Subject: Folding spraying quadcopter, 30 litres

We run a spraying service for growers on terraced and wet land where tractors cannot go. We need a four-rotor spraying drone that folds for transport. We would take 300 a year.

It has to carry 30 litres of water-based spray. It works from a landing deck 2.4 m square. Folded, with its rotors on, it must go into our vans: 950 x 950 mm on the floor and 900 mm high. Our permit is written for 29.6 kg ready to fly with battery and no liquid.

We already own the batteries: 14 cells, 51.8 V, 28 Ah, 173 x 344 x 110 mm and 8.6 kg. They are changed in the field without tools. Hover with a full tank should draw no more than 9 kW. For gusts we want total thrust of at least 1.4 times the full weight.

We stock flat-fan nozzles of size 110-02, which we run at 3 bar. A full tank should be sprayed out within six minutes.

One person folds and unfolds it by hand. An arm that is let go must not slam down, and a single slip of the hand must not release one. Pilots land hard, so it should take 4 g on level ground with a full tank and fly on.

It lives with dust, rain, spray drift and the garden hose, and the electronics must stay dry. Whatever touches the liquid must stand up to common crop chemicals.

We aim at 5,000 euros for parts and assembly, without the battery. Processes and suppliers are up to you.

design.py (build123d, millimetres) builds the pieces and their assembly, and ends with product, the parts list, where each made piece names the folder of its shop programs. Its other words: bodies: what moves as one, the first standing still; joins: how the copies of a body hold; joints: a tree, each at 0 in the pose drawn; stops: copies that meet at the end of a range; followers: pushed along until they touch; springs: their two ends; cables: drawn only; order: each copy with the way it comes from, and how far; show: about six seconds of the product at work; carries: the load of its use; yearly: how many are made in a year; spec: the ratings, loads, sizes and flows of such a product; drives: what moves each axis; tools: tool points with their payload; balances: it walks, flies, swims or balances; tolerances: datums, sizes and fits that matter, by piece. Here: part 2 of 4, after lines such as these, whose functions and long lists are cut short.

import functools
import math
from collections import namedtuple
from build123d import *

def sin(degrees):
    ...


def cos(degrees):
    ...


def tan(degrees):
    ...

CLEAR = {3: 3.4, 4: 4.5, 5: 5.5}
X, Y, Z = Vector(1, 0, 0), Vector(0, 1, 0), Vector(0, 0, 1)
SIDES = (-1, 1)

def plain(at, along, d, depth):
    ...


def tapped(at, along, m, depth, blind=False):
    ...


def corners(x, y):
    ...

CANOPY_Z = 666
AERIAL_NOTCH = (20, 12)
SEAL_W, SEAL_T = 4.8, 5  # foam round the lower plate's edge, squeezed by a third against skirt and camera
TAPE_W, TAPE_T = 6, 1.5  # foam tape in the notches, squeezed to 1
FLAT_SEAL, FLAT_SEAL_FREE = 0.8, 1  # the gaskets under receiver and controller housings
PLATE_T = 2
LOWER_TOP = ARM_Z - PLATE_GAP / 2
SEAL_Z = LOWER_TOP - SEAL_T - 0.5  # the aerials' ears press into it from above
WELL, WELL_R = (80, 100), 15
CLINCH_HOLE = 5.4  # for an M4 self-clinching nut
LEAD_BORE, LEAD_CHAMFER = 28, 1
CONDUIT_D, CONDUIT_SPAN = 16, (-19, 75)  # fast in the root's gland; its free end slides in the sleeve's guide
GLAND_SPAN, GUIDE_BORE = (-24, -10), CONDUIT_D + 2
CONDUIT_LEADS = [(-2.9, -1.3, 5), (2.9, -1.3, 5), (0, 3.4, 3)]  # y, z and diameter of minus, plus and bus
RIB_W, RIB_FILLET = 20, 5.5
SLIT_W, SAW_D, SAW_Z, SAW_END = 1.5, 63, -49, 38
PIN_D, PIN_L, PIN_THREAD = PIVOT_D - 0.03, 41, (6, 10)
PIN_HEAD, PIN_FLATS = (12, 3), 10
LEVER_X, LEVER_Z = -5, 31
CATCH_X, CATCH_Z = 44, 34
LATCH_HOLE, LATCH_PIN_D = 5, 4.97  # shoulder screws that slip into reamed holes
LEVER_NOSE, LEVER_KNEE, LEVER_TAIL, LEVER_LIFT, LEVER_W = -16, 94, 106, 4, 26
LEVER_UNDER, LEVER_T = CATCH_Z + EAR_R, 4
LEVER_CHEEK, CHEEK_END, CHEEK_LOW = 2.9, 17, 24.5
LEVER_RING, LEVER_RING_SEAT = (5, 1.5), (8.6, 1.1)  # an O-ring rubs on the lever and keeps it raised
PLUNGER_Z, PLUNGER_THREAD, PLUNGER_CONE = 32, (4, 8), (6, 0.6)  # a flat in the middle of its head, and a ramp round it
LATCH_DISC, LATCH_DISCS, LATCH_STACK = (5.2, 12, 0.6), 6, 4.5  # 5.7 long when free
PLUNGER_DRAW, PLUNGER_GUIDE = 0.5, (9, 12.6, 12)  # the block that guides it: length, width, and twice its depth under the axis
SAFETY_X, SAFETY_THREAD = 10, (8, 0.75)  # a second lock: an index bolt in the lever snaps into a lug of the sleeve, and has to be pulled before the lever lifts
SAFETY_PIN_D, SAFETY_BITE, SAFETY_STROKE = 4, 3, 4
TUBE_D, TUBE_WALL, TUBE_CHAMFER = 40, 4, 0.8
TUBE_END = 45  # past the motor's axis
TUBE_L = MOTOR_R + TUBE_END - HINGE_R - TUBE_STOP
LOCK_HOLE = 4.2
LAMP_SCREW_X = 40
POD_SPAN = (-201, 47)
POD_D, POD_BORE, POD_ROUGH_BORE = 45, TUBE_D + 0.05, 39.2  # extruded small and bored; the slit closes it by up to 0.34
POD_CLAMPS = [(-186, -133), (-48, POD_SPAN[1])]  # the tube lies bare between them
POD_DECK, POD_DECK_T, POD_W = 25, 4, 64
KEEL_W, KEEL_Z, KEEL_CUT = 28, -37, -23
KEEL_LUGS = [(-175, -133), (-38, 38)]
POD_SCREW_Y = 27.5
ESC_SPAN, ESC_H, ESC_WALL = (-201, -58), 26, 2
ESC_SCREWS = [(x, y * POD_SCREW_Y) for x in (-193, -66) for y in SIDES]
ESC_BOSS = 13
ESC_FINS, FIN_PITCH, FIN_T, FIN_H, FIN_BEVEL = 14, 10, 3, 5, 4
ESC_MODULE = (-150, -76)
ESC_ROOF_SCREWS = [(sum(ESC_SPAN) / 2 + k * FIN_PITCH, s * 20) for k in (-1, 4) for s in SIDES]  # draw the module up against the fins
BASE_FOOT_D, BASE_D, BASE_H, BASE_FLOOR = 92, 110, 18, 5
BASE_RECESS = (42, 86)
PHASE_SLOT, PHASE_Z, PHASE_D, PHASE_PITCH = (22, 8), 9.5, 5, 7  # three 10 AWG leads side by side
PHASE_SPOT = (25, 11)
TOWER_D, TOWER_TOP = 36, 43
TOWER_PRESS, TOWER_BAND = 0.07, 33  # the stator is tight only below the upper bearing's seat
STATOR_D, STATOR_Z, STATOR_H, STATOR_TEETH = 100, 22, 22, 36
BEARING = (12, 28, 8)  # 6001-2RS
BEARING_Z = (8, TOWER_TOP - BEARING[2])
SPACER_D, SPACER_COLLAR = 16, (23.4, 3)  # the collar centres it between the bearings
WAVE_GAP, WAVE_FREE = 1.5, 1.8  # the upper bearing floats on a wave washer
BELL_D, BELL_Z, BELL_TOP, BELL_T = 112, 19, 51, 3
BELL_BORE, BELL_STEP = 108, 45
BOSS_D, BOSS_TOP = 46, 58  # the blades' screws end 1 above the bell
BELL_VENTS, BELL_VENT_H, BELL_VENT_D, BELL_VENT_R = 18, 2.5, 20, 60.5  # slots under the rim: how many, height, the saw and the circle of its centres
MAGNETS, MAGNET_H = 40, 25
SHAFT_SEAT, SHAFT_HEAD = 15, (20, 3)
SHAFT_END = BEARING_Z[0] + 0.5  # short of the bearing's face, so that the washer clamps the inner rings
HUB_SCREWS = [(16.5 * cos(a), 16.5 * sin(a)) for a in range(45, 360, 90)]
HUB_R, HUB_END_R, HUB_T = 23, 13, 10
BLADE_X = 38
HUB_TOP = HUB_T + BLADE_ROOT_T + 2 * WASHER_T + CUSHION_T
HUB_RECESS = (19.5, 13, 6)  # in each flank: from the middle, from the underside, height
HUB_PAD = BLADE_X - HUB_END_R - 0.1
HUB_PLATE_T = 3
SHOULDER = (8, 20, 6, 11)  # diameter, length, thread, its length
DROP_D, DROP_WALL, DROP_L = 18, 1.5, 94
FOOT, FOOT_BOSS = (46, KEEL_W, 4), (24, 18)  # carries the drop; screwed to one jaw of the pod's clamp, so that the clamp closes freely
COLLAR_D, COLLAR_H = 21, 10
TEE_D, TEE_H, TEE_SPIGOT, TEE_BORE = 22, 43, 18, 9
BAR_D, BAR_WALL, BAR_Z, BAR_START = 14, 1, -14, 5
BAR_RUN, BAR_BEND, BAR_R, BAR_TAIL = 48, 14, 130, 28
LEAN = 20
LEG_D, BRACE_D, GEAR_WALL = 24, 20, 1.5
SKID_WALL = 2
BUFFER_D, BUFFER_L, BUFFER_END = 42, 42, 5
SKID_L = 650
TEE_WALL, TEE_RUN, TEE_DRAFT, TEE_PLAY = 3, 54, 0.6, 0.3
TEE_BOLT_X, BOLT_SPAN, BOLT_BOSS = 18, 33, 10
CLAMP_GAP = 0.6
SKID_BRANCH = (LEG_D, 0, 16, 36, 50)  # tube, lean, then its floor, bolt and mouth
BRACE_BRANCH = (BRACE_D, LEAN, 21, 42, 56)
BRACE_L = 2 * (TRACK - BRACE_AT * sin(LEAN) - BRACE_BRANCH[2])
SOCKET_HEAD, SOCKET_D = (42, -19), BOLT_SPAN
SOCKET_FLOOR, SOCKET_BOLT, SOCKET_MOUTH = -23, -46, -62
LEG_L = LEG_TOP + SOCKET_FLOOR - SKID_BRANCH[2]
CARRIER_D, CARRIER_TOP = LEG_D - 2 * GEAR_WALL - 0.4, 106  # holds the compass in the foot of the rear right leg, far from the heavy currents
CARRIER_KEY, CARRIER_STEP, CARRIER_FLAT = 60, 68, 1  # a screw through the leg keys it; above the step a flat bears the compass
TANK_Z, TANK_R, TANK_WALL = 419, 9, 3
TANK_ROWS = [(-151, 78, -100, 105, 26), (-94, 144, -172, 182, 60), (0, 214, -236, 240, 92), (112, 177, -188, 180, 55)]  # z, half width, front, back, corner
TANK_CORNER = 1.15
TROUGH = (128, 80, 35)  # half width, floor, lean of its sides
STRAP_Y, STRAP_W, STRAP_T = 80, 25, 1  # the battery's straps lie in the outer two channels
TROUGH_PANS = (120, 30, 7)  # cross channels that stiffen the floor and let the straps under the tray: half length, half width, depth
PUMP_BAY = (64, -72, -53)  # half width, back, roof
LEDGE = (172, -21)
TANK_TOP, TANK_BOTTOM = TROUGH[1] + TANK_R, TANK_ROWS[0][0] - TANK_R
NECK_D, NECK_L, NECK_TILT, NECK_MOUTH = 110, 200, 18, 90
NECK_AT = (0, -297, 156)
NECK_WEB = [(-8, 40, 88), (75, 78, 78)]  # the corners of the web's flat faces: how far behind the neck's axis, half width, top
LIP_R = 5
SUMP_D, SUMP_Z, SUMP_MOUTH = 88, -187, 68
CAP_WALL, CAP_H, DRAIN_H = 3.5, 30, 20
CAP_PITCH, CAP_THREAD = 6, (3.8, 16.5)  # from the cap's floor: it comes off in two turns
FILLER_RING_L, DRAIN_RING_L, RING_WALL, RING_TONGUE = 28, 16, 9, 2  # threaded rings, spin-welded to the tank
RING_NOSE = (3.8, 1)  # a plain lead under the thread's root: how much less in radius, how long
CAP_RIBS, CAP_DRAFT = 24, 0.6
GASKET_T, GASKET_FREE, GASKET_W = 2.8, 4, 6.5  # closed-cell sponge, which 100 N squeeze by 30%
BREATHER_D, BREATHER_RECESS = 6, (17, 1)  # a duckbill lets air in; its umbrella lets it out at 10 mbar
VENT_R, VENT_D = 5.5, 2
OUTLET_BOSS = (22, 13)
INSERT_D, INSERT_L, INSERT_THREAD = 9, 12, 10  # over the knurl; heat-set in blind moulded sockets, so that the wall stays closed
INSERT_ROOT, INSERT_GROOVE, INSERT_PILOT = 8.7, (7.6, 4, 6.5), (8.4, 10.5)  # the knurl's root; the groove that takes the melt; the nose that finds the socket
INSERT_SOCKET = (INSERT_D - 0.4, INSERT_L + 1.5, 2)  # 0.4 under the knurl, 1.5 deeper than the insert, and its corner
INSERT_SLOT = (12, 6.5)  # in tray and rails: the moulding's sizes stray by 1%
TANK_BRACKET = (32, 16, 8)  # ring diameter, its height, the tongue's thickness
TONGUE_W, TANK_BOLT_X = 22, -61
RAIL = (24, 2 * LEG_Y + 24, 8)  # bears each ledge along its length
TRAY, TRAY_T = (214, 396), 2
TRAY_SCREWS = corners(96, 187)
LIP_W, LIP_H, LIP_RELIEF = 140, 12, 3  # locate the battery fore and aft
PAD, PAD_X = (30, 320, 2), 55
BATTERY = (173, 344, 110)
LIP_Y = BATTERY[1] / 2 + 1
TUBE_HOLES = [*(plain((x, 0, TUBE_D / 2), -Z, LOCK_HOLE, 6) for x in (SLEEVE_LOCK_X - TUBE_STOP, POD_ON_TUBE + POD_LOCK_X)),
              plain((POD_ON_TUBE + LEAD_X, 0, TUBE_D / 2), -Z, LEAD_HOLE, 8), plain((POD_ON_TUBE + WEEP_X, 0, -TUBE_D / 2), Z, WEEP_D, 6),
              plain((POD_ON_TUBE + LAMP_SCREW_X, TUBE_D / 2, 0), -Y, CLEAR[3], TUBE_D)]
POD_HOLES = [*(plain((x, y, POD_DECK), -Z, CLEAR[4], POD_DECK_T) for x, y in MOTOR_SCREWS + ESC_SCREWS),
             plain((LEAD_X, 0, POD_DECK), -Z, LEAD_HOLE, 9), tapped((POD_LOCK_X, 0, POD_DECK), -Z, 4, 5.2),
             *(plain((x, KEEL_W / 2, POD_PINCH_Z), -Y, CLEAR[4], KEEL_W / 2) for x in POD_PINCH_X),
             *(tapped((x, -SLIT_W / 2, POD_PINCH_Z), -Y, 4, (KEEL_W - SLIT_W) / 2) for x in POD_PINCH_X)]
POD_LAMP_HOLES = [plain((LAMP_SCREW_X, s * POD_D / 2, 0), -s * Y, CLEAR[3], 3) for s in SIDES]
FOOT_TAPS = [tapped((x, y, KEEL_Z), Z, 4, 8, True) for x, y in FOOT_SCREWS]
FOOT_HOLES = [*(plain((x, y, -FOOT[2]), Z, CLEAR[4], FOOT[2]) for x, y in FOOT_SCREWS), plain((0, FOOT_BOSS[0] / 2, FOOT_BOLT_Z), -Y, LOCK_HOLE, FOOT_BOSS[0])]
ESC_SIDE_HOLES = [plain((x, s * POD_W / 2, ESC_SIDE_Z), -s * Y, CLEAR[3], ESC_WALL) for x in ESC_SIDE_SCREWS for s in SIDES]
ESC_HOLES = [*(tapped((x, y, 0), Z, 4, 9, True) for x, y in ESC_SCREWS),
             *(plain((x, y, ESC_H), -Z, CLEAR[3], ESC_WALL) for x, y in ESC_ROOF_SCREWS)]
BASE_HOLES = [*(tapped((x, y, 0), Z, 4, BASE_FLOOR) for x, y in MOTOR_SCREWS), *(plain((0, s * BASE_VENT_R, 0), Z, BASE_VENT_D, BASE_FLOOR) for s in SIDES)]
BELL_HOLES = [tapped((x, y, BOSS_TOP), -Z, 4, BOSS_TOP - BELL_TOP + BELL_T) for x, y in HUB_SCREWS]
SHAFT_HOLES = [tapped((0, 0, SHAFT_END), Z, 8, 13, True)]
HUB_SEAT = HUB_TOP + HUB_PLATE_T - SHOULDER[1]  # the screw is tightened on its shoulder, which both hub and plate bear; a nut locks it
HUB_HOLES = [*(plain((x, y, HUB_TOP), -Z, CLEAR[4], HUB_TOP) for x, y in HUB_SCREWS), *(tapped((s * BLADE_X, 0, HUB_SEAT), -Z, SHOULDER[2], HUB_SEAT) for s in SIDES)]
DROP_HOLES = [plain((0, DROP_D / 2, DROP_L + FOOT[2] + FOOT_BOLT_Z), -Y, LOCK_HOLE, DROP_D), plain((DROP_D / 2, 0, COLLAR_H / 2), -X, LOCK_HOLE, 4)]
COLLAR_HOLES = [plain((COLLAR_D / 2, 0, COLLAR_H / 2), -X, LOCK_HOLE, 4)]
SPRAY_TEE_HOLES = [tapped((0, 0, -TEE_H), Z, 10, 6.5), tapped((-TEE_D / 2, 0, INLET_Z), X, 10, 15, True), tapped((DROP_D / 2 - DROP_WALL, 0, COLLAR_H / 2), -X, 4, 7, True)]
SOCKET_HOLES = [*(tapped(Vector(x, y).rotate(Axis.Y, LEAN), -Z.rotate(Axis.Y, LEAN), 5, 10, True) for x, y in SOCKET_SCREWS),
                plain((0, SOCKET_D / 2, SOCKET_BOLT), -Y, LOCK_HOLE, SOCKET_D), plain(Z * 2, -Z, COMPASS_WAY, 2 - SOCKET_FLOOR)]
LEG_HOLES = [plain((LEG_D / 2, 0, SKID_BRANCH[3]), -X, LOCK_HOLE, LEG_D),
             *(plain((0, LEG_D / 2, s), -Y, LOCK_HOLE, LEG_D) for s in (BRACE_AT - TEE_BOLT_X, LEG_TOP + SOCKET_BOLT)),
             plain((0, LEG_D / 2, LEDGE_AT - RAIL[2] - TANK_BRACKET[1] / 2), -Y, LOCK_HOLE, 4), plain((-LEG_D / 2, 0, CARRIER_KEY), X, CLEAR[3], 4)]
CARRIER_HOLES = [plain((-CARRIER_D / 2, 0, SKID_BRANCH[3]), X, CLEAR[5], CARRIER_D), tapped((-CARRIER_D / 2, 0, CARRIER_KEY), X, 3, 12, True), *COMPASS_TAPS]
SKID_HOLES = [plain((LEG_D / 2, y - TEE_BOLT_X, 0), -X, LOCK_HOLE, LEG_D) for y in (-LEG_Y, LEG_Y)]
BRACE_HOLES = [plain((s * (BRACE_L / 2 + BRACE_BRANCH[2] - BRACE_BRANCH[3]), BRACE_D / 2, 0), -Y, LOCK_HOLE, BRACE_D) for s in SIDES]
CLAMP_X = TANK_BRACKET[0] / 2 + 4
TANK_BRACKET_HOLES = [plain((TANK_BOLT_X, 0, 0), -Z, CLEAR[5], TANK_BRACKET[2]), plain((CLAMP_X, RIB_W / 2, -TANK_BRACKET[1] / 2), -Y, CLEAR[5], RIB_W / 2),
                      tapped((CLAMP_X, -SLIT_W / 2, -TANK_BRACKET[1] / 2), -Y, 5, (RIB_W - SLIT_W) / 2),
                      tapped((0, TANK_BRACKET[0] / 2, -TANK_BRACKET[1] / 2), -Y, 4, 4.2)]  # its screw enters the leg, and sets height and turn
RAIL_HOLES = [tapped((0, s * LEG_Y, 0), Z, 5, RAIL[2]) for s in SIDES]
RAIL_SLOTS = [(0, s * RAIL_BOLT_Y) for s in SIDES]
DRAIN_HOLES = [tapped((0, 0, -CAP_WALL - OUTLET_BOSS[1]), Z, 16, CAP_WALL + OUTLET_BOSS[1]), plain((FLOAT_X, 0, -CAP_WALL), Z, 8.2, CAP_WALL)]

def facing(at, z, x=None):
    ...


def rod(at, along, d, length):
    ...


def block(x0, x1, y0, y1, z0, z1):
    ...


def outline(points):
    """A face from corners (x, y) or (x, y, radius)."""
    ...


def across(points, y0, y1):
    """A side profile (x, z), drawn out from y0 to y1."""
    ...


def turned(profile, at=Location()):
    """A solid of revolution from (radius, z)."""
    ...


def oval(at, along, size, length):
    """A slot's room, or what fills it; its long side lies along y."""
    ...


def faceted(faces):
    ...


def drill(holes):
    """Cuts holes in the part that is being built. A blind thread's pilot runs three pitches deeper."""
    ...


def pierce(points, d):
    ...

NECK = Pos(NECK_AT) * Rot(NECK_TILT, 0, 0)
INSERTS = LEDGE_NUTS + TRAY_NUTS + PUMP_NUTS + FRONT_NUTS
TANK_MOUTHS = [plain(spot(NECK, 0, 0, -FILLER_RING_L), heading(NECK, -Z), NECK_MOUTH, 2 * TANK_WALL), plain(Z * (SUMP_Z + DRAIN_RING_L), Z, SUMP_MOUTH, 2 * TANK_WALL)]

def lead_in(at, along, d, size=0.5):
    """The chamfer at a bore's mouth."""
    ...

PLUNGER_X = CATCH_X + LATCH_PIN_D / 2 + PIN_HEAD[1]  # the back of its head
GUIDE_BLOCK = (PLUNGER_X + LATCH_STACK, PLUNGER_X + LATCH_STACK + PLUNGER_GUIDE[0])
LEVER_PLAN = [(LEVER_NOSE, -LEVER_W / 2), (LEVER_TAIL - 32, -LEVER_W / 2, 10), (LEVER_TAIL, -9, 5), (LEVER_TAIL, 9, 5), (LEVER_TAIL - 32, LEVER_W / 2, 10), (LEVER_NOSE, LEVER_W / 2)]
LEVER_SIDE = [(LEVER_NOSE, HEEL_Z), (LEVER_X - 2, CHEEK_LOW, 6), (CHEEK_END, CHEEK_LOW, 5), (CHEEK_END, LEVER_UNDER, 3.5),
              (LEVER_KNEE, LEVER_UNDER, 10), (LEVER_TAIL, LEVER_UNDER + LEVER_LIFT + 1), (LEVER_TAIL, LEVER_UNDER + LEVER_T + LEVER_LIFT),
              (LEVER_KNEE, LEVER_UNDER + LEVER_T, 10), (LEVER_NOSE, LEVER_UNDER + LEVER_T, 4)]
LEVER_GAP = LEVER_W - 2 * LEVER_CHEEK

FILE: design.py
def make_latch_lever():
    _, width, depth = PLUNGER_GUIDE
    with BuildPart() as lever:
        add(across(LEVER_SIDE, -LEVER_W / 2, LEVER_W / 2))
        with BuildSketch():
            add(outline(LEVER_PLAN))
        extrude(amount=2 * LEVER_UNDER, mode=Mode.INTERSECT)
        add(block(LEVER_NOSE - 1, CATCH_X, -LEVER_GAP / 2, LEVER_GAP / 2, 0, LEVER_UNDER), mode=Mode.SUBTRACT)
        add(block(*GUIDE_BLOCK, -width / 2, width / 2, PLUNGER_Z - depth / 2, LEVER_UNDER + 1))
        add([rod((LEVER_X, LEVER_W, LEVER_Z), -Y, LATCH_HOLE, 2 * LEVER_W), rod((SAFETY_X, 0, LEVER_Z), Y, SAFETY_THREAD[0], LEVER_W),
             rod((PLUNGER_X, 0, PLUNGER_Z), X, LATCH_HOLE, LEVER_W)], mode=Mode.SUBTRACT)
    return lever.part


def pin_profile(d, length, thread):
    """From the tip of the thread to the rim of the head."""
    m, end = thread[0], -length - thread[1]
    return [(m / 2 - 0.5, end), (m / 2, end + 0.5), (m / 2, -length), (d / 2, (d - m) / 2 - length), (d / 2, 0), (PIN_HEAD[0] / 2, 0)]


def headed_pin(profile, crown):
    """A spanner holds it by two flats while its nut is set."""
    with BuildPart() as pin:
        add(turned([(0, profile[0][1]), *profile, *crown, (0, PIN_HEAD[1])]))
        with Locations(*[(0, s * (PIN_FLATS + PIN_HEAD[0]) / 2, PIN_HEAD[1] / 2) for s in SIDES]):
            Box(PIN_HEAD[0], PIN_HEAD[0], PIN_HEAD[1], mode=Mode.SUBTRACT)
    return pin.part


PLUNGER_L = LATCH_STACK + PLUNGER_GUIDE[0] - 1.5
PIN_PROFILE, PIN_CROWN = pin_profile(PIN_D, PIN_L, PIN_THREAD), [(PIN_HEAD[0] / 2, PIN_HEAD[1] - 0.5), (PIN_HEAD[0] / 2 - 0.5, PIN_HEAD[1])]
PLUNGER_PROFILE = pin_profile(LATCH_PIN_D, PLUNGER_L, PLUNGER_THREAD)
PLUNGER_CROWN = [(PIN_HEAD[0] / 2, PIN_HEAD[1] - PLUNGER_CONE[1]), (PLUNGER_CONE[0] / 2, PIN_HEAD[1])]


def make_hinge_pin():
    return headed_pin(PIN_PROFILE, PIN_CROWN)


def make_latch_plunger():
    return headed_pin(PLUNGER_PROFILE, PLUNGER_CROWN)


def tube(at, along, d, wall, length, holes=()):
    with BuildPart() as piece:
        with BuildSketch(Plane(at, z_dir=along)):
            Circle(d / 2)
            Circle(d / 2 - wall, mode=Mode.SUBTRACT)
        extrude(amount=length)
        if holes:
            drill(holes)
    return piece.part


def make_arm_tube():
    r, c = TUBE_D / 2, TUBE_CHAMFER
    with BuildPart() as arm:
        add(turned([(r - TUBE_WALL, 0), (r - c, 0), (r, c), (r, TUBE_L - c), (r - c, TUBE_L), (r - TUBE_WALL, TUBE_L)], facing((0, 0, 0), X)))
        drill(TUBE_HOLES)
    return arm.part


# Pod
def pod_section(bore=POD_BORE):
    with BuildSketch() as section:
        Circle(POD_D / 2)
        with Locations((0, POD_DECK - POD_DECK_T / 2)):
            RectangleRounded(POD_W, POD_DECK_T, 0.5)
        with Locations((0, KEEL_Z / 2)):
            RectangleRounded(KEEL_W, -KEEL_Z, 1.5)
        fillet([v for v in section.vertices() if abs(math.hypot(v.X, v.Y) - POD_D / 2) < 0.01 and abs(v.Y) > 10], 2)
        Circle(bore / 2, mode=Mode.SUBTRACT)
    return section.sketch


KEEL_GAPS = [(POD_SPAN[0] - 1, KEEL_LUGS[0][0]), (KEEL_LUGS[0][1], KEEL_LUGS[1][0]), (KEEL_LUGS[1][1], POD_SPAN[1] + 1)]
BARREL_GAPS = [(POD_SPAN[0] - 1, POD_CLAMPS[0][0]), (POD_CLAMPS[0][1], POD_CLAMPS[1][0])]
DROP_SEAT = DROP_D + 0.1


def make_pod_body():
    with BuildPart() as pod:
        extrude(Plane.YZ.offset(POD_SPAN[0]) * pod_section(), POD_SPAN[1] - POD_SPAN[0], X)
        add([block(a, b, -KEEL_W, KEEL_W, KEEL_Z - 1, KEEL_CUT) for a, b in KEEL_GAPS], mode=Mode.SUBTRACT)
        add([block(a, b, -POD_W, POD_W, KEEL_Z - 1, POD_DECK - POD_DECK_T) for a, b in BARREL_GAPS], mode=Mode.SUBTRACT)
        add(block(POD_SPAN[0] - 1, POD_SPAN[1] + 1, -SLIT_W / 2, SLIT_W / 2, KEEL_Z - 1, 0), mode=Mode.SUBTRACT)
        add(lead_in(X * POD_CLAMPS[0][0], X, POD_BORE), mode=Mode.SUBTRACT)
        drill(POD_HOLES + POD_LAMP_HOLES + FOOT_TAPS)
    return pod.part


def esc_room():
    a, b, w, inner = ESC_SPAN[0], ESC_SPAN[1], POD_W / 2 - ESC_WALL, POD_SCREW_Y - 4.5
    half = [(a + ESC_WALL, inner, 4.5), (a + ESC_BOSS, inner, 2), (a + ESC_BOSS, w, 4.5), (b - ESC_BOSS, w, 4.5), (b - ESC_BOSS, inner, 2), (b - ESC_WALL, inner, 4.5)]
    return outline(half + [(x, -y, r) for x, y, r in half[::-1]])


def make_controller_housing():
    middle, length = sum(ESC_SPAN) / 2, ESC_SPAN[1] - ESC_SPAN[0]
    with BuildPart() as housing:
        with BuildSketch():
            with Locations((middle, 0)):
                RectangleRounded(length, POD_W, 5)
        extrude(amount=ESC_H + FIN_H)
        chamfer(housing.faces().sort_by(Axis.Z)[-1].edges(), FIN_BEVEL)
        with Locations((middle, 0, ESC_H + FIN_H)):
            with GridLocations(FIN_PITCH, 0, ESC_FINS - 1, 1):
                Box(FIN_PITCH - FIN_T, 2 * POD_W, 2 * FIN_H, mode=Mode.SUBTRACT)
        extrude(esc_room(), ESC_H - ESC_WALL, Z, mode=Mode.SUBTRACT)
        add(oval((ESC_SPAN[1], 0, PHASE_Z - FLAT_SEAL), -X, PHASE_SLOT, ESC_WALL), mode=Mode.SUBTRACT)
        drill(ESC_HOLES + ESC_SIDE_HOLES)
    return housing.part


def make_housing_gasket():
    with BuildPart() as seal:
        with BuildSketch():
            with Locations((sum(ESC_SPAN) / 2, 0)):
                RectangleRounded(ESC_SPAN[1] - ESC_SPAN[0], POD_W, 5)
                RectangleRounded(ESC_SPAN[1] - ESC_SPAN[0] - 12, 2 * POD_SCREW_Y - 12, 5, mode=Mode.SUBTRACT)
            pierce(ESC_SCREWS, CLEAR[4])
        extrude(amount=FLAT_SEAL_FREE)
    return seal.part


# Motor
BEARING_R, SHOULDER_R = (BEARING[1] - 0.012) / 2, BEARING[1] / 2 - 2  # N7 below, where the thrust is borne
FLOATING_R, WAVE_Z = (BEARING[1] + 0.02) / 2, BEARING_Z[1] - WAVE_GAP  # G7 above
BASE_UNDER = [(BASE_FOOT_D / 2 - 0.5, 0), (BASE_FOOT_D / 2, 0.5), (BASE_FOOT_D / 2, 11), (BASE_D / 2, 15.5), (BASE_D / 2, BASE_H)]
GUIDE_R, BAND_R = TOWER_D / 2 - 0.02, (TOWER_D + TOWER_PRESS) / 2
BASE_OVER = [(GUIDE_R - 0.5, TOWER_TOP), (GUIDE_R, TOWER_TOP - 0.5), (GUIDE_R, TOWER_BAND + 1), (BAND_R, TOWER_BAND), (BAND_R, STATOR_Z),
             (BASE_RECESS[0] / 2, STATOR_Z), (BASE_RECESS[0] / 2, BASE_H), (BASE_D / 2, BASE_H)]
LOWER_SEAT = [(BEARING_R + 0.5, 0), (BEARING_R, 0.5), (BEARING_R, BEARING_Z[0] + BEARING[2]), (SHOULDER_R, BEARING_Z[0] + BEARING[2])]
UPPER_SEAT = [(FLOATING_R + 0.5, TOWER_TOP), (FLOATING_R, TOWER_TOP - 0.5), (FLOATING_R, WAVE_Z), (SHOULDER_R, WAVE_Z)]


def make_motor_base():
    with BuildPart() as base:
        add(turned(BASE_UNDER + BASE_OVER[-2::-1] + UPPER_SEAT + LOWER_SEAT[::-1]))
        with BuildSketch(Plane.XY.offset(BASE_FLOOR)):
            Circle(BASE_RECESS[1] / 2)
            Circle(BASE_RECESS[0] / 2, mode=Mode.SUBTRACT)
        extrude(amount=BASE_H, mode=Mode.SUBTRACT)
        add([oval((-BASE_FOOT_D / 2, 0, PHASE_Z), -X, PHASE_SPOT, 12), oval((-BASE_FOOT_D / 2, 0, PHASE_Z), X, PHASE_SLOT, 7)], mode=Mode.SUBTRACT)
        drill(BASE_HOLES)
    return base.part


BELL_OVER = [(BOSS_D / 2 - 0.5, BOSS_TOP), (BOSS_D / 2, BOSS_TOP - 0.5), (BOSS_D / 2, BELL_TOP), (BELL_D / 2 - 3, BELL_TOP), (BELL_D / 2, BELL_TOP - 3), (BELL_D / 2, BELL_Z)]
BELL_INSIDE = [(BELL_BORE / 2 + 0.5, BELL_Z), (BELL_BORE / 2, BELL_Z + 0.5), (BELL_BORE / 2, BELL_STEP), (BELL_BORE / 2 - 2, BELL_STEP), (BELL_BORE / 2 - 2, BELL_TOP - BELL_T),
               (SHAFT_SEAT / 2, BELL_TOP - BELL_T)]


def make_motor_bell():
    with BuildPart() as bell:
        add(turned(BELL_OVER + BELL_INSIDE + [(SHAFT_SEAT / 2, BOSS_TOP - 0.5), (SHAFT_SEAT / 2 + 0.5, BOSS_TOP)]))
        with BuildSketch(Plane.XY.offset(BELL_TOP - BELL_T)):
            with PolarLocations(BELL_VENT_R, BELL_VENTS):
                Circle(BELL_VENT_D / 2)
        extrude(amount=-BELL_VENT_H, mode=Mode.SUBTRACT)
        drill(BELL_HOLES)
    return bell.part


SHAFT_ROUNDS = [(BEARING[0], SHAFT_END, TOWER_TOP), (SHAFT_SEAT + 0.04, BELL_TOP - BELL_T - 1, BOSS_TOP), (SHAFT_HEAD[0] - 0.06, BOSS_TOP, BOSS_TOP + SHAFT_HEAD[1])]  # ground
JOURNAL_R, PRESS_R, PILOT_R = (d / 2 for d, _, _ in SHAFT_ROUNDS)
SHAFT_PROFILE = [(JOURNAL_R - 0.5, SHAFT_END), (JOURNAL_R, SHAFT_END + 0.5), (JOURNAL_R, TOWER_TOP), (SHAFT_SEAT / 2 - 0.2, TOWER_TOP),
                 (SHAFT_SEAT / 2 - 0.2, BELL_TOP - BELL_T - 1), (PRESS_R, BELL_TOP - BELL_T), (PRESS_R, BOSS_TOP), (PILOT_R, BOSS_TOP), (PILOT_R, BOSS_TOP + SHAFT_HEAD[1])]


def make_motor_shaft():
    with BuildPart() as shaft:
        add(turned([(0, SHAFT_END), *SHAFT_PROFILE, (0, BOSS_TOP + SHAFT_HEAD[1])]))
        drill(SHAFT_HOLES)
    return shaft.part


SPACER_BORE, SPACER_L = BEARING[0] + 0.2, BEARING_Z[1] - BEARING_Z[0] - BEARING[2]
SPACER_HALF = [(SPACER_D / 2, 0), (SPACER_D / 2, (SPACER_L - SPACER_COLLAR[1]) / 2), (SPACER_COLLAR[0] / 2, (SPACER_L - SPACER_COLLAR[1]) / 2)]
SPACER_MOUTH = [(SPACER_BORE / 2 + 0.4, SPACER_L), (SPACER_BORE / 2, SPACER_L - 0.4), (SPACER_BORE / 2, 0)]


def make_bearing_spacer():
    with BuildPart() as spacer:
        add(turned(SPACER_HALF + [(r, SPACER_L - z) for r, z in SPACER_HALF[::-1]] + SPACER_MOUTH))
    return spacer.part


def hub_outline():
    """Two round ends, joined by tangents to the round middle."""
    angle = math.degrees(math.acos((HUB_R - HUB_END_R) / BLADE_X))
    a, b = Vector(HUB_R * cos(angle), HUB_R * sin(angle)), Vector(BLADE_X + HUB_END_R * cos(angle), HUB_END_R * sin(angle))
    half = [Edge.make_three_point_arc((-a.X, a.Y), (0, HUB_R), a), Edge.make_line(a, b), Edge.make_three_point_arc(b, (BLADE_X + HUB_END_R, 0), (b.X, -b.Y)),
            Edge.make_line((b.X, -b.Y), (a.X, -a.Y))]
    return -Face(Wire(half + [edge.rotate(Axis.Z, 180) for edge in half]))


SHOULDER_SEAT, SHOULDER_EYE, BLADE_EYE = SHOULDER[0] + 0.02, SHOULDER[0] + 0.02, SHOULDER[0] + 0.1  # each blade pulls with 3.3 kN: the seat and the plate's eye are bored
SHOULDER_POSITION = 0.02  # of seats and eyes, so that any plate goes on any hub


def make_propeller_hub():
    with BuildPart() as hub:
        extrude(hub_outline(), HUB_TOP, Z)
        with Locations(*[(s * (HUB_PAD + HUB_R), 0, HUB_TOP) for s in SIDES]):
            Box(2 * HUB_R, 3 * HUB_R, 2 * (HUB_TOP - HUB_T), mode=Mode.SUBTRACT)
        add([rod(-Z, Z, SHAFT_HEAD[0], HUB_TOP + 2), lead_in((0, 0, 0), Z, SHAFT_HEAD[0]), *(rod((s * BLADE_X, 0, HUB_SEAT), Z, SHOULDER_SEAT, HUB_T) for s in SIDES)], mode=Mode.SUBTRACT)
        with Locations(*[(0, s * (HUB_RECESS[0] + HUB_R / 2), HUB_RECESS[1] + HUB_RECESS[2] / 2) for s in SIDES]):
            Box(4 * HUB_R, HUB_R, HUB_RECESS[2], mode=Mode.SUBTRACT)
        drill(HUB_HOLES)
    return hub.part


def make_hub_plate(eye=SHOULDER_EYE):
    with BuildPart() as plate:
        with BuildSketch():
            add(hub_outline())
            Circle(SHAFT_HEAD[0] / 2, mode=Mode.SUBTRACT)
            pierce(HUB_SCREWS, CLEAR[4])
            pierce([(s * BLADE_X, 0) for s in SIDES], eye)
        extrude(amount=HUB_PLATE_T)
    return plate.part


# Nozzle drop
def make_drop_foot():
    with BuildPart() as foot:
        with BuildSketch():
            RectangleRounded(*FOOT[:2], 3)
        extrude(amount=-FOOT[2])
        with BuildSketch():
            Circle(FOOT_BOSS[0] / 2)
        extrude(amount=-FOOT_BOSS[1])
        add([rod(-Z * FOOT[2], -Z, DROP_SEAT, FOOT_BOSS[1]), lead_in(-Z * FOOT_BOSS[1], Z, DROP_SEAT)], mode=Mode.SUBTRACT)
        drill(FOOT_HOLES)
    return foot.part


def make_drop_tube():
    return tube((0, 0, 0), Z, DROP_D, DROP_WALL, DROP_L, DROP_HOLES)


def make_drop_collar():
    return tube((0, 0, 0), Z, COLLAR_D, (COLLAR_D - DROP_SEAT) / 2, COLLAR_H, COLLAR_HOLES)


SPIGOT_R = DROP_D / 2 - DROP_WALL - 0.1
SPRAY_TEE_PROFILE = [(SPIGOT_R - 1, TEE_SPIGOT), (SPIGOT_R, TEE_SPIGOT - 1), (SPIGOT_R, 0), (TEE_D / 2 - 1, 0), (TEE_D / 2, -1), (TEE_D / 2, -TEE_H)]
TEE_BORE_END = BAR_Z + 4
BAR_SEAT = BAR_D + 0.1


def make_spray_tee():
    with BuildPart() as tee:
        add(turned([(0, TEE_SPIGOT), *SPRAY_TEE_PROFILE, (0, -TEE_H)]))
        add([rod(Z * TEE_BORE_END, -Z, TEE_BORE, TEE_H), rod((0, -TEE_D, BAR_Z), Y, TEE_BORE - 2, 2 * TEE_D),
             *(rod((0, s * BAR_START, BAR_Z), s * Y, BAR_SEAT, TEE_D) for s in SIDES)], mode=Mode.SUBTRACT)
        drill(SPRAY_TEE_HOLES)
    return tee.part


BAR_WAY = Vector(0, cos(BAR_BEND), -sin(BAR_BEND))
BAR_END = Vector(0, BAR_RUN + BAR_R * sin(BAR_BEND), -BAR_R * (1 - cos(BAR_BEND))) + BAR_WAY * BAR_TAIL


def make_spray_bar():
    with BuildPart() as bar:
        with BuildLine() as path:
            run = Line((0, 0, 0), Y * BAR_RUN)
            bend = TangentArc(run @ 1, BAR_END - BAR_WAY * BAR_TAIL, tangent=Y)
            Line(bend @ 1, BAR_END)
        with BuildSketch(Plane.XZ):
            Circle(BAR_D / 2)
            Circle(BAR_D / 2 - BAR_WALL, mode=Mode.SUBTRACT)
        sweep(path=path.line)
    return bar.part


# Landing gear
def make_leg():
    return tube(Z * SKID_BRANCH[2], Z, LEG_D, GEAR_WALL, LEG_L, LEG_HOLES)


CARRIER_PROFILE = [(CARRIER_D / 2 - 1, CARRIER_TOP), (CARRIER_D / 2, CARRIER_TOP - 1), (CARRIER_D / 2, SKID_BRANCH[2])]


def make_compass_carrier():
    with BuildPart() as carrier:
        add(turned([(0, CARRIER_TOP), *CARRIER_PROFILE, (0, SKID_BRANCH[2])]))
        add(block(-CARRIER_D, CARRIER_FLAT, -CARRIER_D, CARRIER_D, CARRIER_STEP, CARRIER_TOP + 1), mode=Mode.SUBTRACT)
        drill(CARRIER_HOLES)
    return carrier.part


def make_skid():
    return tube(-Y * SKID_L / 2, Y, LEG_D, SKID_WALL, SKID_L, SKID_HOLES)


def make_brace():
    return tube(-X * BRACE_L / 2, X, BRACE_D, GEAR_WALL, BRACE_L, BRACE_HOLES)


SOCKET_PROFILE = [(SOCKET_D / 2 - 0.5, SOCKET_MOUTH), (SOCKET_D / 2, SOCKET_MOUTH + 0.5), (SOCKET_D / 2, SOCKET_HEAD[1] - 6), (SOCKET_HEAD[0] / 2, SOCKET_HEAD[1]), (SOCKET_HEAD[0] / 2, 9)]
SOCKET_BORE = [(LEG_D / 2 + 0.55, SOCKET_MOUTH), (LEG_D / 2 + 0.05, SOCKET_MOUTH + 0.5), (LEG_D / 2 + 0.05, SOCKET_FLOOR)]

def make_leg_socket():
    with BuildPart() as socket:
        add(turned([(0, SOCKET_FLOOR), *SOCKET_BORE[::-1], *SOCKET_PROFILE, (0, SOCKET_PROFILE[-1][1])]))
        split(bisect_by=Plane((0, 0, 0), z_dir=Z.rotate(Axis.Y, LEAN)), keep=Keep.BOTTOM)
        drill(SOCKET_HOLES)
    return socket.part


def branch_way(branch):
    return Vector(sin(branch[1]), cos(branch[1]))


def tee_bolts(branch):
    return [-X * TEE_BOLT_X, branch_way(branch) * branch[3]]


def tee_cores(beyond=1):
    """The drafted rooms of a skid tee: both halves of its run, and its branch."""
    d, _, floor, _, mouth = SKID_BRANCH
    cone = lambda r, at, way, length: Solid.make_cone(r, r + length * tan(TEE_DRAFT), length, Plane(at, z_dir=way))
    return [*(cone((LEG_D + TEE_PLAY) / 2, (0, 0, 0), s * X, TEE_RUN / 2 + beyond) for s in SIDES),
            cone((d + TEE_PLAY) / 2, Y * floor, Y, mouth - floor + beyond).fuse(cone(d / 2 - GEAR_WALL - 0.3, (0, 0, 0), Y, floor + 1))]


def tee_sleeve(d, way, length):
    r = d / 2 + TEE_WALL + 0.3
    return turned([(0, 0), (r, 0), (r, length - 1.5), (d / 2 + 1.3, length), (0, length)], facing((0, 0, 0), way, Z))


def gear_tee(branch, rooms):
    with BuildPart() as tee:
        add([tee_sleeve(LEG_D, s * X, TEE_RUN / 2) for s in SIDES])
        add(tee_sleeve(branch[0] - 0.6, branch_way(branch), branch[4]))
        for at in tee_bolts(branch):
            add([Solid.make_cone(BOLT_BOSS / 2 + 0.5, BOLT_BOSS / 2, BOLT_SPAN / 2, Plane(at, z_dir=s * Z)) for s in SIDES])
        for room in rooms:
            add(room, mode=Mode.SUBTRACT)
        add([Solid.make_cone(LOCK_HOLE / 2, LOCK_HOLE / 2 + 0.2, BOLT_SPAN / 2, Plane(at, z_dir=s * Z)) for at in tee_bolts(branch) for s in SIDES], mode=Mode.SUBTRACT)
    return tee.part


def make_skid_tee():
    return gear_tee(SKID_BRANCH, tee_cores())


def make_brace_clamp(hand):
    """One of the two shells that the bolts draw round leg and brace."""
    whole = gear_tee(BRACE_BRANCH, [rod(-X * TEE_RUN, X, LEG_D, 2 * TEE_RUN), rod((0, 0, 0), branch_way(BRACE_BRANCH), BRACE_D, 2 * TEE_RUN)])
    with BuildPart() as shell:
        add(whole)
        split(bisect_by=Plane(Z * hand * CLAMP_GAP / 2, z_dir=Z * hand))
    return shell.part


BUFFER_BORE = LEG_D - 1.2


def make_skid_buffer():
    r, low, mouth = BUFFER_D / 2, BUFFER_D / 2 - 3, BUFFER_END - BUFFER_L
    grooves = [p for z in (-7, -21) for p in ((r, z, 1), (low, z - 1), (low, z - 2), (r, z - 3, 1))]
    with BuildPart() as buffer:
        add(turned([(0, BUFFER_END), (r, BUFFER_END, 6), *grooves, (r, mouth + 6, 2), (low - 2, mouth), (BUFFER_BORE / 2, mouth), (BUFFER_BORE / 2, 0), (0, 0)]))
    return buffer.part


# Tank
@functools.cache
def tank_faces():
    """The flat-faced core that the tank's rounded skin is laid over."""
    rings = []
    for z, w, front, back, c in TANK_ROWS:
        deep = c * TANK_CORNER
        rings.append([(c - w, front, z), (w - c, front, z), (w, front + deep, z), (w, back - deep, z), (w - c, back, z), (c - w, back, z), (-w, back - deep, z), (-w, front + deep, z)])
    hull = faceted([rings[0][::-1], rings[-1], *([a[k - 1], a[k], b[k], b[k - 1]] for a, b in zip(rings, rings[1:]) for k in range(8))])
    (w, floor, lean), (x, z), far = TROUGH, LEDGE, 400
    trough = across([(-w, floor), (w, floor), (w + 60 * tan(lean), floor + 60), (-w - 60 * tan(lean), floor + 60)], -far, far)
    w, back, roof = PUMP_BAY
    plan = lambda z, out, c: Wire.make_polygon([(s * x, y, z) for s in SIDES for x, y in [(w + out, -far), (w + out, back + out - c), (w + out - c, back + out)][::s]])
    bay = Solid.make_loft([plan(roof, -8, 14), plan(roof - 8, 0, 14), plan(roof - 130, 4, 14)], ruled=True)
    ledges = [across([(s * (x - 3), z - 8), (s * (x + 5), z + 5 * tan(LEAN)), (s * (x + 90), z + 90 * tan(LEAN)), (s * (x + 90), z - 70), (s * (x - 29), z - 70)], -far, far) for s in SIDES]
    length, w, depth = TROUGH_PANS
    pan = lambda y, z, out: Wire.make_polygon([(a * (length + out), y + b * (w + out), z) for a, b in ((-1, -1), (1, -1), (1, 1), (-1, 1))])
    pans = [Solid.make_loft([pan(y, floor - depth, -depth), pan(y, floor + 1, 1)], ruled=True) for y in (-STRAP_Y, 0, STRAP_Y)]
    return hull.cut(trough, bay, *ledges, *pans).solid()


@functools.cache
def tank_belly(wall):
    return tank_faces().offset_3d(None, TANK_R - wall)


def tank_neck(wall):
    r, top = NECK_D / 2 - wall, -FILLER_RING_L - wall
    return turned([(0, top), (r, top, LIP_R - wall), (r, wall - NECK_L, r - 1), (0, wall - NECK_L)], NECK * Rot(0, 0, 90))


def tank_web(wall):
    corner = lambda x, y, z: (x, NECK_AT[1] + (NECK_AT[2] - z) * tan(NECK_TILT) + y, z)
    foot, top = ([corner(s * w, y, z if high else 2) for s in SIDES for y, w, z in NECK_WEB[::s]] for high in (False, True))
    return faceted([foot, top[::-1], *([foot[k], foot[k - 1], top[k - 1], top[k]] for k in range(4))]).offset_3d(None, TANK_R - wall)


def tank_body(wall=0):
    """The tank's outside, or what lies a wall inside it."""
    r, low, flare = SUMP_D / 2 - wall, SUMP_Z + DRAIN_RING_L + wall, TANK_BOTTOM + 0.4 * wall
    sump = turned([(0, low), (r, low, LIP_R - wall), (r, flare - 5), (r + 10, flare + 5), (0, flare + 5)])
    return tank_belly(wall).fuse(tank_neck(wall), tank_web(wall), sump).solid()


def insert_socket(wall=0, top=0):
    d, depth, corner = INSERT_SOCKET
    return turned([(0, top), (d / 2 + wall, top), (d / 2 + wall, -depth - wall, corner + wall), (0, -depth - wall)])


def insert_seats():
    return [nut * insert_socket(top=1) for nut in INSERTS]


def insert_bosses():
    """The wall where the melt closes over each of the mould's pins."""
    r = INSERT_SOCKET[0] / 2 + TANK_WALL
    root = Solid.make_cone(r + 2, r - 1, 3, Plane(Z * (1.2 - TANK_WALL), z_dir=-Z))
    return [nut * insert_socket(TANK_WALL, top=-1).fuse(root) for nut in INSERTS]


def make_tank():
    outside, inside = tank_body(), tank_body(TANK_WALL)
    thin = 0.75 * TANK_WALL
    crease = tank_belly(thin) & tank_neck(thin).fuse(tank_web(thin))  # the melt rounds off the ridge inside the neck's root
    with BuildPart() as tank:
        add(outside)
        add(inside, mode=Mode.SUBTRACT)
        add(crease, mode=Mode.SUBTRACT)
        add(insert_bosses())
        add(insert_seats(), mode=Mode.SUBTRACT)
        drill(TANK_MOUTHS)
    return tank.part


def ring_bore(neck, mouth, length):
    """From the sealing face down to the tongue that centres the ring in the tank's mouth."""
    r, foot = neck / 2 - RING_WALL, mouth / 2 - RING_TONGUE
    return [(r, 0), (r, r - foot + 2 - length), (foot, 2 - length), (foot, -length - RING_TONGUE)]


def ring_nose(neck):
    r, (less, length) = neck / 2, RING_NOSE
    return [(r - less, 0), (r - less, -length), (r, -length)]


def neck_ring(neck, mouth, length):
    with BuildPart() as ring:
        add(turned([*ring_bore(neck, mouth, length), (mouth / 2 - 0.2, -length - RING_TONGUE), (mouth / 2 - 0.2, -length), (neck / 2, -length),
                    *ring_nose(neck)[::-1]]))
    return ring.part


def make_filler_ring():
    return neck_ring(NECK_D, NECK_MOUTH, FILLER_RING_L)


def make_drain_ring():
    return neck_ring(SUMP_D, SUMP_MOUTH, DRAIN_RING_L)


def cap_core(neck):
    return neck - 1.08 * CAP_PITCH


def screw_cap(neck, height, way):
    """A ribbed cap, from its floor's inner face; its skirt runs along way."""
    r, z, (start, end) = neck / 2, way.Z, CAP_THREAD
    rim_r, core, mouth = r + CAP_WALL + height * tan(CAP_DRAFT), cap_core(neck) / 2, z * (height - CAP_WALL)
    skirt = [(r + 0.5, z * end), (r + 0.5, mouth)] if height - CAP_WALL > end else []
    with BuildPart() as cap:
        add(turned([(0, 0), (core, 0), (core, z * start), (r, z * start), (r, z * end), *skirt, (rim_r, mouth), (r + CAP_WALL, -z * CAP_WALL, 3), (0, -z * CAP_WALL)]))
        rib = Solid.make_cone(1.8, 1.3, height - 5, Plane((rim_r - 0.8, 0, mouth), z_dir=-way))
        add([rib.rotate(Axis.Z, k * 360 / CAP_RIBS) for k in range(CAP_RIBS)])
    return cap.part


def make_filler_cap():
    blank = screw_cap(NECK_D, CAP_H, -Z)
    with BuildPart() as cap:
        add(blank)
        drill([plain(Z * CAP_WALL, -Z, BREATHER_D, CAP_WALL), plain(Z * CAP_WALL, -Z, *BREATHER_RECESS), *(plain((s * VENT_R, 0, 0), Z, VENT_D, CAP_WALL) for s in SIDES)])
    return cap.part


def make_drain_cap():
    blank = screw_cap(SUMP_D, DRAIN_H, Z)
    with BuildPart() as cap:
        add(blank)
        add(Solid.make_cone(OUTLET_BOSS[0] / 2 + 0.3, OUTLET_BOSS[0] / 2, OUTLET_BOSS[1], Plane(-Z * CAP_WALL, z_dir=-Z)))
        drill(DRAIN_HOLES)
    return cap.part


def gasket(neck):
    """A little larger than the cap's core, so that it stays in the cap."""
    return tube((0, 0, 0), Z, cap_core(neck) + 0.5, GASKET_W, GASKET_FREE)


def make_filler_gasket():
    return gasket(NECK_D)


def make_drain_gasket():
    return gasket(SUMP_D)


BRACKET_STEP, BRACKET_BORE = -24, LEG_D + 0.1


def make_tank_bracket():
    ring, height, tongue = TANK_BRACKET
    with BuildPart() as bracket:
        with BuildSketch() as plan:
            Circle(ring / 2)
            SlotCenterPoint((TANK_BOLT_X / 2, 0), (TANK_BOLT_X + 2, 0), TONGUE_W)
            with Locations((CLAMP_X / 2 + 3, 0)):
                RectangleRounded(CLAMP_X + 6, RIB_W, 1)
            fillet([v for v in plan.vertices() if abs(math.hypot(v.X, v.Y) - ring / 2) < 0.01], 4.5)
            Circle(BRACKET_BORE / 2, mode=Mode.SUBTRACT)
        extrude(amount=-height)
        add([block(-100, BRACKET_STEP, -ring, ring, -height - 1, -tongue), block(0, ring, -SLIT_W / 2, SLIT_W / 2, -height - 1, 1), lead_in((0, 0, 0), -Z, BRACKET_BORE),
             rod((CLAMP_X, RIB_W / 2, -height / 2), Y, 10, 10)], mode=Mode.SUBTRACT)
        drill(TANK_BRACKET_HOLES)
    return bracket.part


def make_tank_rail():
    with BuildPart() as rail:
        with BuildSketch():
            Rectangle(*RAIL[:2])
            with Locations(*RAIL_SLOTS):
                SlotOverall(*INSERT_SLOT, mode=Mode.SUBTRACT)
        extrude(amount=RAIL[2])
        drill(RAIL_HOLES)
    return rail.part


LIP_FOOT = LIP_Y - TRAY_T  # where the bend begins


def tray_floor():
    with BuildSketch() as floor:
        RectangleRounded(*TRAY, 10)
        with Locations(*[(0, s * (LIP_FOOT + TRAY[1] / 2)) for s in SIDES]):
            Rectangle(LIP_W, TRAY[1], mode=Mode.SUBTRACT)
        with Locations(*corners((LIP_W + LIP_RELIEF) / 2, LIP_FOOT - LIP_RELIEF + TRAY[1] / 2)):
            Rectangle(LIP_RELIEF, TRAY[1], mode=Mode.SUBTRACT)
        with Locations(*corners((BATTERY[0] + 3) / 2, STRAP_Y)):
            RectangleRounded(4, STRAP_W + 3, 1.5, mode=Mode.SUBTRACT)
        for s in SIDES:
            with Locations((s * 42, 0)):
                with GridLocations(0, 28, 1, 11):
                    SlotOverall(72, 14, rotation=s * 30, mode=Mode.SUBTRACT)
        for x, y in TRAY_SCREWS:  # each slot points to the middle, as the tank shrinks
            with Locations((x, y)):
                SlotOverall(*INSERT_SLOT, rotation=math.degrees(math.atan2(y, x)), mode=Mode.SUBTRACT)
    return floor.sketch


def make_battery_tray():
    t = TRAY_T
    lip = across([(LIP_FOOT, 0), (LIP_Y + t, 0, 2 * t), (LIP_Y + t, t + LIP_H), (LIP_Y, t + LIP_H), (LIP_Y, t, t), (LIP_FOOT, t)], -LIP_W / 2, LIP_W / 2)
    with BuildPart() as tray:
        extrude(tray_floor(), t, Z)
        add([lip.rotate(Axis.Z, s * 90) for s in SIDES])
    return tray.part


def make_battery_pad():
    with BuildPart() as pad:
        with BuildSketch():
            RectangleRounded(*PAD[:2], 4)
        extrude(amount=PAD[2])
    return pad.part


# Standard parts
def hexagon(across_flats, z0, z1):
    r = across_flats / 2 / cos(30)
    return Solid.extrude(Pos(0, 0, z0) * outline([(r * cos(a), r * sin(a)) for a in range(0, 360, 60)]), (0, 0, z1 - z0))


def bought(solids, hollows=()):
    with BuildPart() as unit:
        for solid in solids:
            add(solid)
        for hollow in hollows:
            add(hollow, mode=Mode.SUBTRACT)
    return unit.part


def shank(m, length):
    return [(0, -length), (0.38 * m, -length), (m / 2, 0.12 * m - length), (m / 2, 0)]


def make_button_screw(m, length):  # ISO 7380
    head, height, key = {3: (5.7, 1.65, 2), 4: (7.6, 2.2, 2.5), 5: (9.5, 2.75, 3), 8: (14, 4.4, 5)}[m]
    return bought([turned([*shank(m, length), (head / 2, 0), (head / 2, 0.15 * height), (0.45 * head, 0.4 * height), (0.22 * head, height), (0, height)])],
                  [hexagon(key * 0.85, 0.3 * height, height + 1)])


def make_cap_screw(m, length):  # ISO 4762
    head, key = {4: (7, 3), 5: (8.5, 4)}[m]
    return bought([turned([*shank(m, length), (head / 2, 0), (head / 2, 0.9 * m), (0.45 * head, m), (0, m)])], [hexagon(key, 0.45 * m, m + 1)])


def make_shoulder_screw():  # ISO 7379
    d, length, m, thread = SHOULDER
    return bought([turned([*shank(m, thread), (d / 2, 0), (d / 2, length), (6.5, length), (6.5, length + 5), (6, length + 5.5), (0, length + 5.5)])], [hexagon(4, length + 2.2, length + 6)])


def make_lock_nut(m):  # ISO 10511
    flats, hexagon_h, height = {4: (7, 3.2, 5), 6: (10, 5.2, 7)}[m]
    return bought([hexagon(flats, 0, hexagon_h), rod((0, 0, 0), Z, flats - 0.6, height)], [rod(-Z, Z, m, height + 2)])


def make_nut(m, flats, height):
    return bought([hexagon(flats, 0, height)], [rod(-Z, Z, m, height + 2)])


def make_ring(bore, outside, height):
    return tube((0, 0, 0), Z, outside, (outside - bore) / 2, height)


def make_wave_washer():
    thickness = 0.3
    rise = (WAVE_FREE - thickness) / 2
    edge = lambda r: Edge.make_spline([(r * cos(a), r * sin(a), rise * (1 + cos(3 * a))) for a in range(10, 360, 10)])
    return bought([Solid.extrude(Face.make_surface_from_curves(edge(10.5), edge(13.5)), Z * thickness)])


def make_clinch_nut():
    return bought([rod((0, 0, 0), Z, 7.9, 2), rod((0, 0, 0), -Z, CLINCH_HOLE, 0.9)], [rod(-Z, Z, 4, 4)])


def make_disc_stack(disc, length, count, nested=1):
    """Disc springs that face each other in turn, as fitted; the stack bears on its inner edges."""
    bore, outside, thickness = disc
    t, step = nested * thickness, (length + 0.02 * (count - 1)) / count

    def cone(k):
        inner, outer = (k * (step - 0.02) + rise for rise in (0, step - t)[::(-1) ** k])
        return turned([(bore / 2, inner), (outside / 2, outer), (outside / 2, outer + t), (bore / 2, inner + t)])

    return bought([cone(k) for k in range(count)])


def make_lever_ring():
    bore, cord = LEVER_RING
    return bought([Solid.make_torus((bore + cord) / 2, cord / 2)])


LATCH_PIN_THREAD = 7


def make_latch_pin(length):
    r = LATCH_PIN_D / 2
    return bought([turned([*shank(4, LATCH_PIN_THREAD), (r - 0.2, 0), (r, 0.2), (r, length), (4.5, length), (4.5, length + 3.1), (4.1, length + 3.5), (0, length + 3.5)])],
                  [hexagon(3, length + 1.2, length + 4)])


SAFETY_BODY, SAFETY_COLLAR = 8, (6, 2)


def make_safety_bolt():
    """The index bolt's body, from the face that it is screwed against."""
    return bought([rod((0, 0, 0), -Z, SAFETY_THREAD[0], LEVER_CHEEK - 0.1), hexagon(10, 0, 3), rod(Z * 3, Z, 9, SAFETY_BODY - 3)],
                  [rod(-Z * LEVER_CHEEK, Z, SAFETY_PIN_D + 0.05, 2 * SAFETY_BODY), rod((0, 0, 0), Z, SAFETY_COLLAR[0] + 0.1, SAFETY_COLLAR[1] + SAFETY_STROKE)])


def make_safety_pin():
    r, tip, knob = SAFETY_PIN_D / 2, (RIB_W - LEVER_W) / 2 - SAFETY_BITE, SAFETY_BODY + 0.2
    return bought([turned([(0, tip), (r - 0.8, tip), (r, tip + 0.8), (r, knob), (4, knob), (4, knob + 3), (6, knob + 4), (6, knob + 7, 1), (0, knob + 7)]), rod((0, 0, 0), Z, *SAFETY_COLLAR)])


def make_tank_insert():
    """As set: the plastic has closed over the knurl, whose two bands stand at their root"""
    r, (groove, start, end), (pilot, nose) = INSERT_ROOT / 2, INSERT_GROOVE, INSERT_PILOT
    profile = [(0, 0), (r, 0), (r, -start), (groove / 2, -start), (groove / 2, -end), (r, -end), (r, -nose), (pilot / 2, -nose), (pilot / 2, -INSERT_L, 1), (0, -INSERT_L)]
    return bought([turned(profile)], [rod(Z, -Z, 5, INSERT_THREAD + 1)])


def make_grommet(hole, panel, leads):
    r = hole / 2
    return bought([turned([(0, 2), (r + 2, 2, 1), (r + 2, 0), (r, 0), (r, -panel), (r + 2, -panel), (r + 2, -panel - 2, 1), (0, -panel - 2)])],
                  [rod((x, y, 3), -Z, d, 9) for x, y, d in leads])


BAY_VENT_THREAD = (32, 1.5, 10)


def make_bay_vent():
    """A hooded membrane; its thread points down z. Its O-ring is left off"""
    d, _, length = BAY_VENT_THREAD
    return bought([rod((0, 0, 0), -Z, d, length), hexagon(36, 0, 5), turned([(0, 5), (17.5, 5), (17.5, 13, 3), (0, 13)])],
                  [rod(Z * 9, -Z, d - 7, 2 * length), *ring_of(block(0, 20, -3.5, 3.5, 6, 9), 8)])


def make_cable_bush(hole, leads, length):
    """A sealing bush that grips each of its leads (x, y, diameter)."""
    return bought([rod((0, 0, 0), Z, hole + 2, 1), rod((0, 0, 0), -Z, hole + 0.5, length)], [rod((x, y, 2), -Z, d, length + 3) for x, y, d in leads])


def make_phase_bush():
    return bought([oval((0, 0, 0), Z, [v + 2 for v in PHASE_SLOT], 1), oval((0, 0, 0), -Z, [v + 0.8 for v in PHASE_SLOT], 5)],
                  [rod((0, k * PHASE_PITCH, 2), -Z, PHASE_D, 8) for k in (-1, 0, 1)])


def make_conduit_gland():
    back, front = GLAND_SPAN
    return bought([rod(X * back, X, LEAD_BORE + 1.8, front - back)],
                  [rod(X * CONDUIT_SPAN[0], X, CONDUIT_D, front - back), *(rod((back, y, z), X, d, front - back) for y, z, d in CONDUIT_LEADS)])


def make_notch_seal(width, height, corner=0):
    """Foam tape round a notch in the skirt, from the canopy's seal upward."""
    w, t, side = width / 2, TAPE_T, Plane.YZ.offset(-TAPE_W / 2)
    room = outline([(t - w, 0), (w - t, 0), (w - t, height - t, corner), (t - w, height - t, corner)])
    return bought([block(-TAPE_W / 2, TAPE_W / 2, -w, w, SEAL_Z + SEAL_T - CANOPY_Z, height)], [Solid.extrude(side * room, X * TAPE_W)])


AERIAL_LEAD_Z = 675.5


def make_aerial_seal():
    """Squeezed by a quarter between the ear and the top of its notch."""
    w, low, high = AERIAL_NOTCH[0] / 2 + 0.5, LOWER_TOP - CANOPY_Z - 0.9, AERIAL_NOTCH[1] + 1.5
    return bought([block(-5, 5, -w, w, low, high)], [rod((-6, 0, AERIAL_LEAD_Z - CANOPY_Z), X, 2, 12)])


def make_well_trim():
    (w, length), r = WELL, WELL_R
    groove = case(w + 20, length + 20, -PLATE_T, 0).cut(case(w, length, -PLATE_T, 0, r))
    return bought([case(w + 5, length + 5, -PLATE_T - 1, 1, r + 2.5)], [case(w - 2, length - 2, -PLATE_T - 2, 2, r - 1), groove])


def make_breather_valve():
    r, flange, seat = BREATHER_D / 2, BREATHER_RECESS[0] / 2 - 0.2, CAP_WALL - BREATHER_RECESS[1]
    return bought([turned([(0, -9), (0.8, -9), (r + 0.7, -0.6), (r + 0.7, 0), (r + 0.25, 0), (r + 0.25, seat), (flange, seat), (flange, CAP_WALL), (0, CAP_WALL)])],
                  [turned([(0, -8.4), (0.2, -8.4), (r - 1, 0), (r - 1, CAP_WALL), (0, CAP_WALL)])])


# Units that are sold as such
def ring_of(solid, count):
    return [solid.rotate(Axis.Z, k * 360 / count) for k in range(count)]


def case(length, width, z0, z1, corner=4):
    return Solid.extrude(Pos(0, 0, z0) * outline([(x * length / 2, y * width / 2, corner) for x, y in ((-1, -1), (1, -1), (1, 1), (-1, 1))]), (0, 0, z1 - z0))


def make_stator():
    r, top = STATOR_D / 2, STATOR_Z + STATOR_H
    with BuildPart() as stator:
        add(turned([(TOWER_D / 2, STATOR_Z), (22, STATOR_Z), (22, STATOR_Z + 6), (33, STATOR_Z + 6), (33, STATOR_Z), (37, STATOR_Z), (37, top), (33, top), (33, top - 6),
                    (22, top - 6), (22, TOWER_TOP), (TOWER_D / 2, TOWER_TOP)]))
        add(ring_of(block(36, r - 2, -2.9, 2.9, STATOR_Z - 2.5, top + 2.5), STATOR_TEETH))  # coils
        add(ring_of(block(r - 2, r - 0.15, -3.6, 3.6, STATOR_Z, top), STATOR_TEETH))  # tooth tips
    return stator.part


def make_magnet_ring():
    r = BELL_BORE / 2 - 0.03
    with BuildPart() as ring:
        add(turned([(r - 1.4, BELL_STEP - MAGNET_H), (r, BELL_STEP - MAGNET_H), (r, BELL_STEP), (r - 1.4, BELL_STEP)]))
        add(ring_of(block(STATOR_D / 2 + 0.5, r - 1, -3.2, 3.2, STATOR_Z, STATOR_Z + STATOR_H), MAGNETS))
    return ring.part


ESC_TAPS = [*(tapped((x, y, ESC_H - ESC_WALL), -Z, 3, 6) for x, y in ESC_ROOF_SCREWS), *(tapped(h.at + h.along * ESC_WALL, h.along, 3, 6) for h in ESC_SIDE_HOLES)]


def make_speed_controller():
    (a, b), w, roof = ESC_MODULE, POD_W / 2 - ESC_WALL - 0.05, ESC_H - ESC_WALL
    return bought([block(a, b, -w, w, roof - 12, roof), *(rod((b - 42, y, roof - 14), X, 10, 24) for y in (-21, -10, 10, 21)), block(b - 10, b, -11, 11, 4, roof)],
                  [rod(h.at, h.along, h.d, h.depth) for h in ESC_TAPS])


LAMP_PLUG_R = TUBE_D / 2 - TUBE_WALL - 0.1
LAMP_TAPS = [tapped((0, s * LAMP_PLUG_R, LAMP_SCREW_X - TUBE_END), -s * Y, 3, 9) for s in SIDES]


def make_arm_lamp():
    lip = POD_SPAN[1] - TUBE_END
    flutes = ring_of(Solid.make_cylinder(2, 22, Plane((19.6, 0, lip + 8), z_dir=(-0.2, 0, 1))), 10)
    return bought([turned([(0, -10), (LAMP_PLUG_R, -10), (LAMP_PLUG_R, lip), (22, lip), (22, lip + 7, 1.5), (18, lip + 7), (17, lip + 20, 6), (9, lip + 28, 6), (0, lip + 28)]),
                   block(-34, -19, -9, 9, lip + 1, lip + 6)], [*flutes, *(rod(h.at, h.along, h.d, h.depth) for h in LAMP_TAPS)])


def blade_section(x, y_lead, z_lead, y_trail, z_trail, thickness):
    lead, chord = Vector(x, y_lead, z_lead), Vector(0, y_trail - y_lead, z_trail - z_lead)
    up = chord.cross(X).normalized()
    shares = [(0.03, 0.42), (0.12, 0.78), (0.3, 1), (0.6, 0.8), (0.85, 0.42)]
    top, under = ([lead + chord * s + up * (h * thickness * side) for s, h in shares] for side in (0.62, -0.38))
    tail = [lead + chord + up * (0.4 * s) for s in SIDES]
    return Wire([Edge.make_spline([tail[1], *top[::-1], lead, *under, tail[0]], parameters=list(range(13))), Edge.make_line(*tail)])
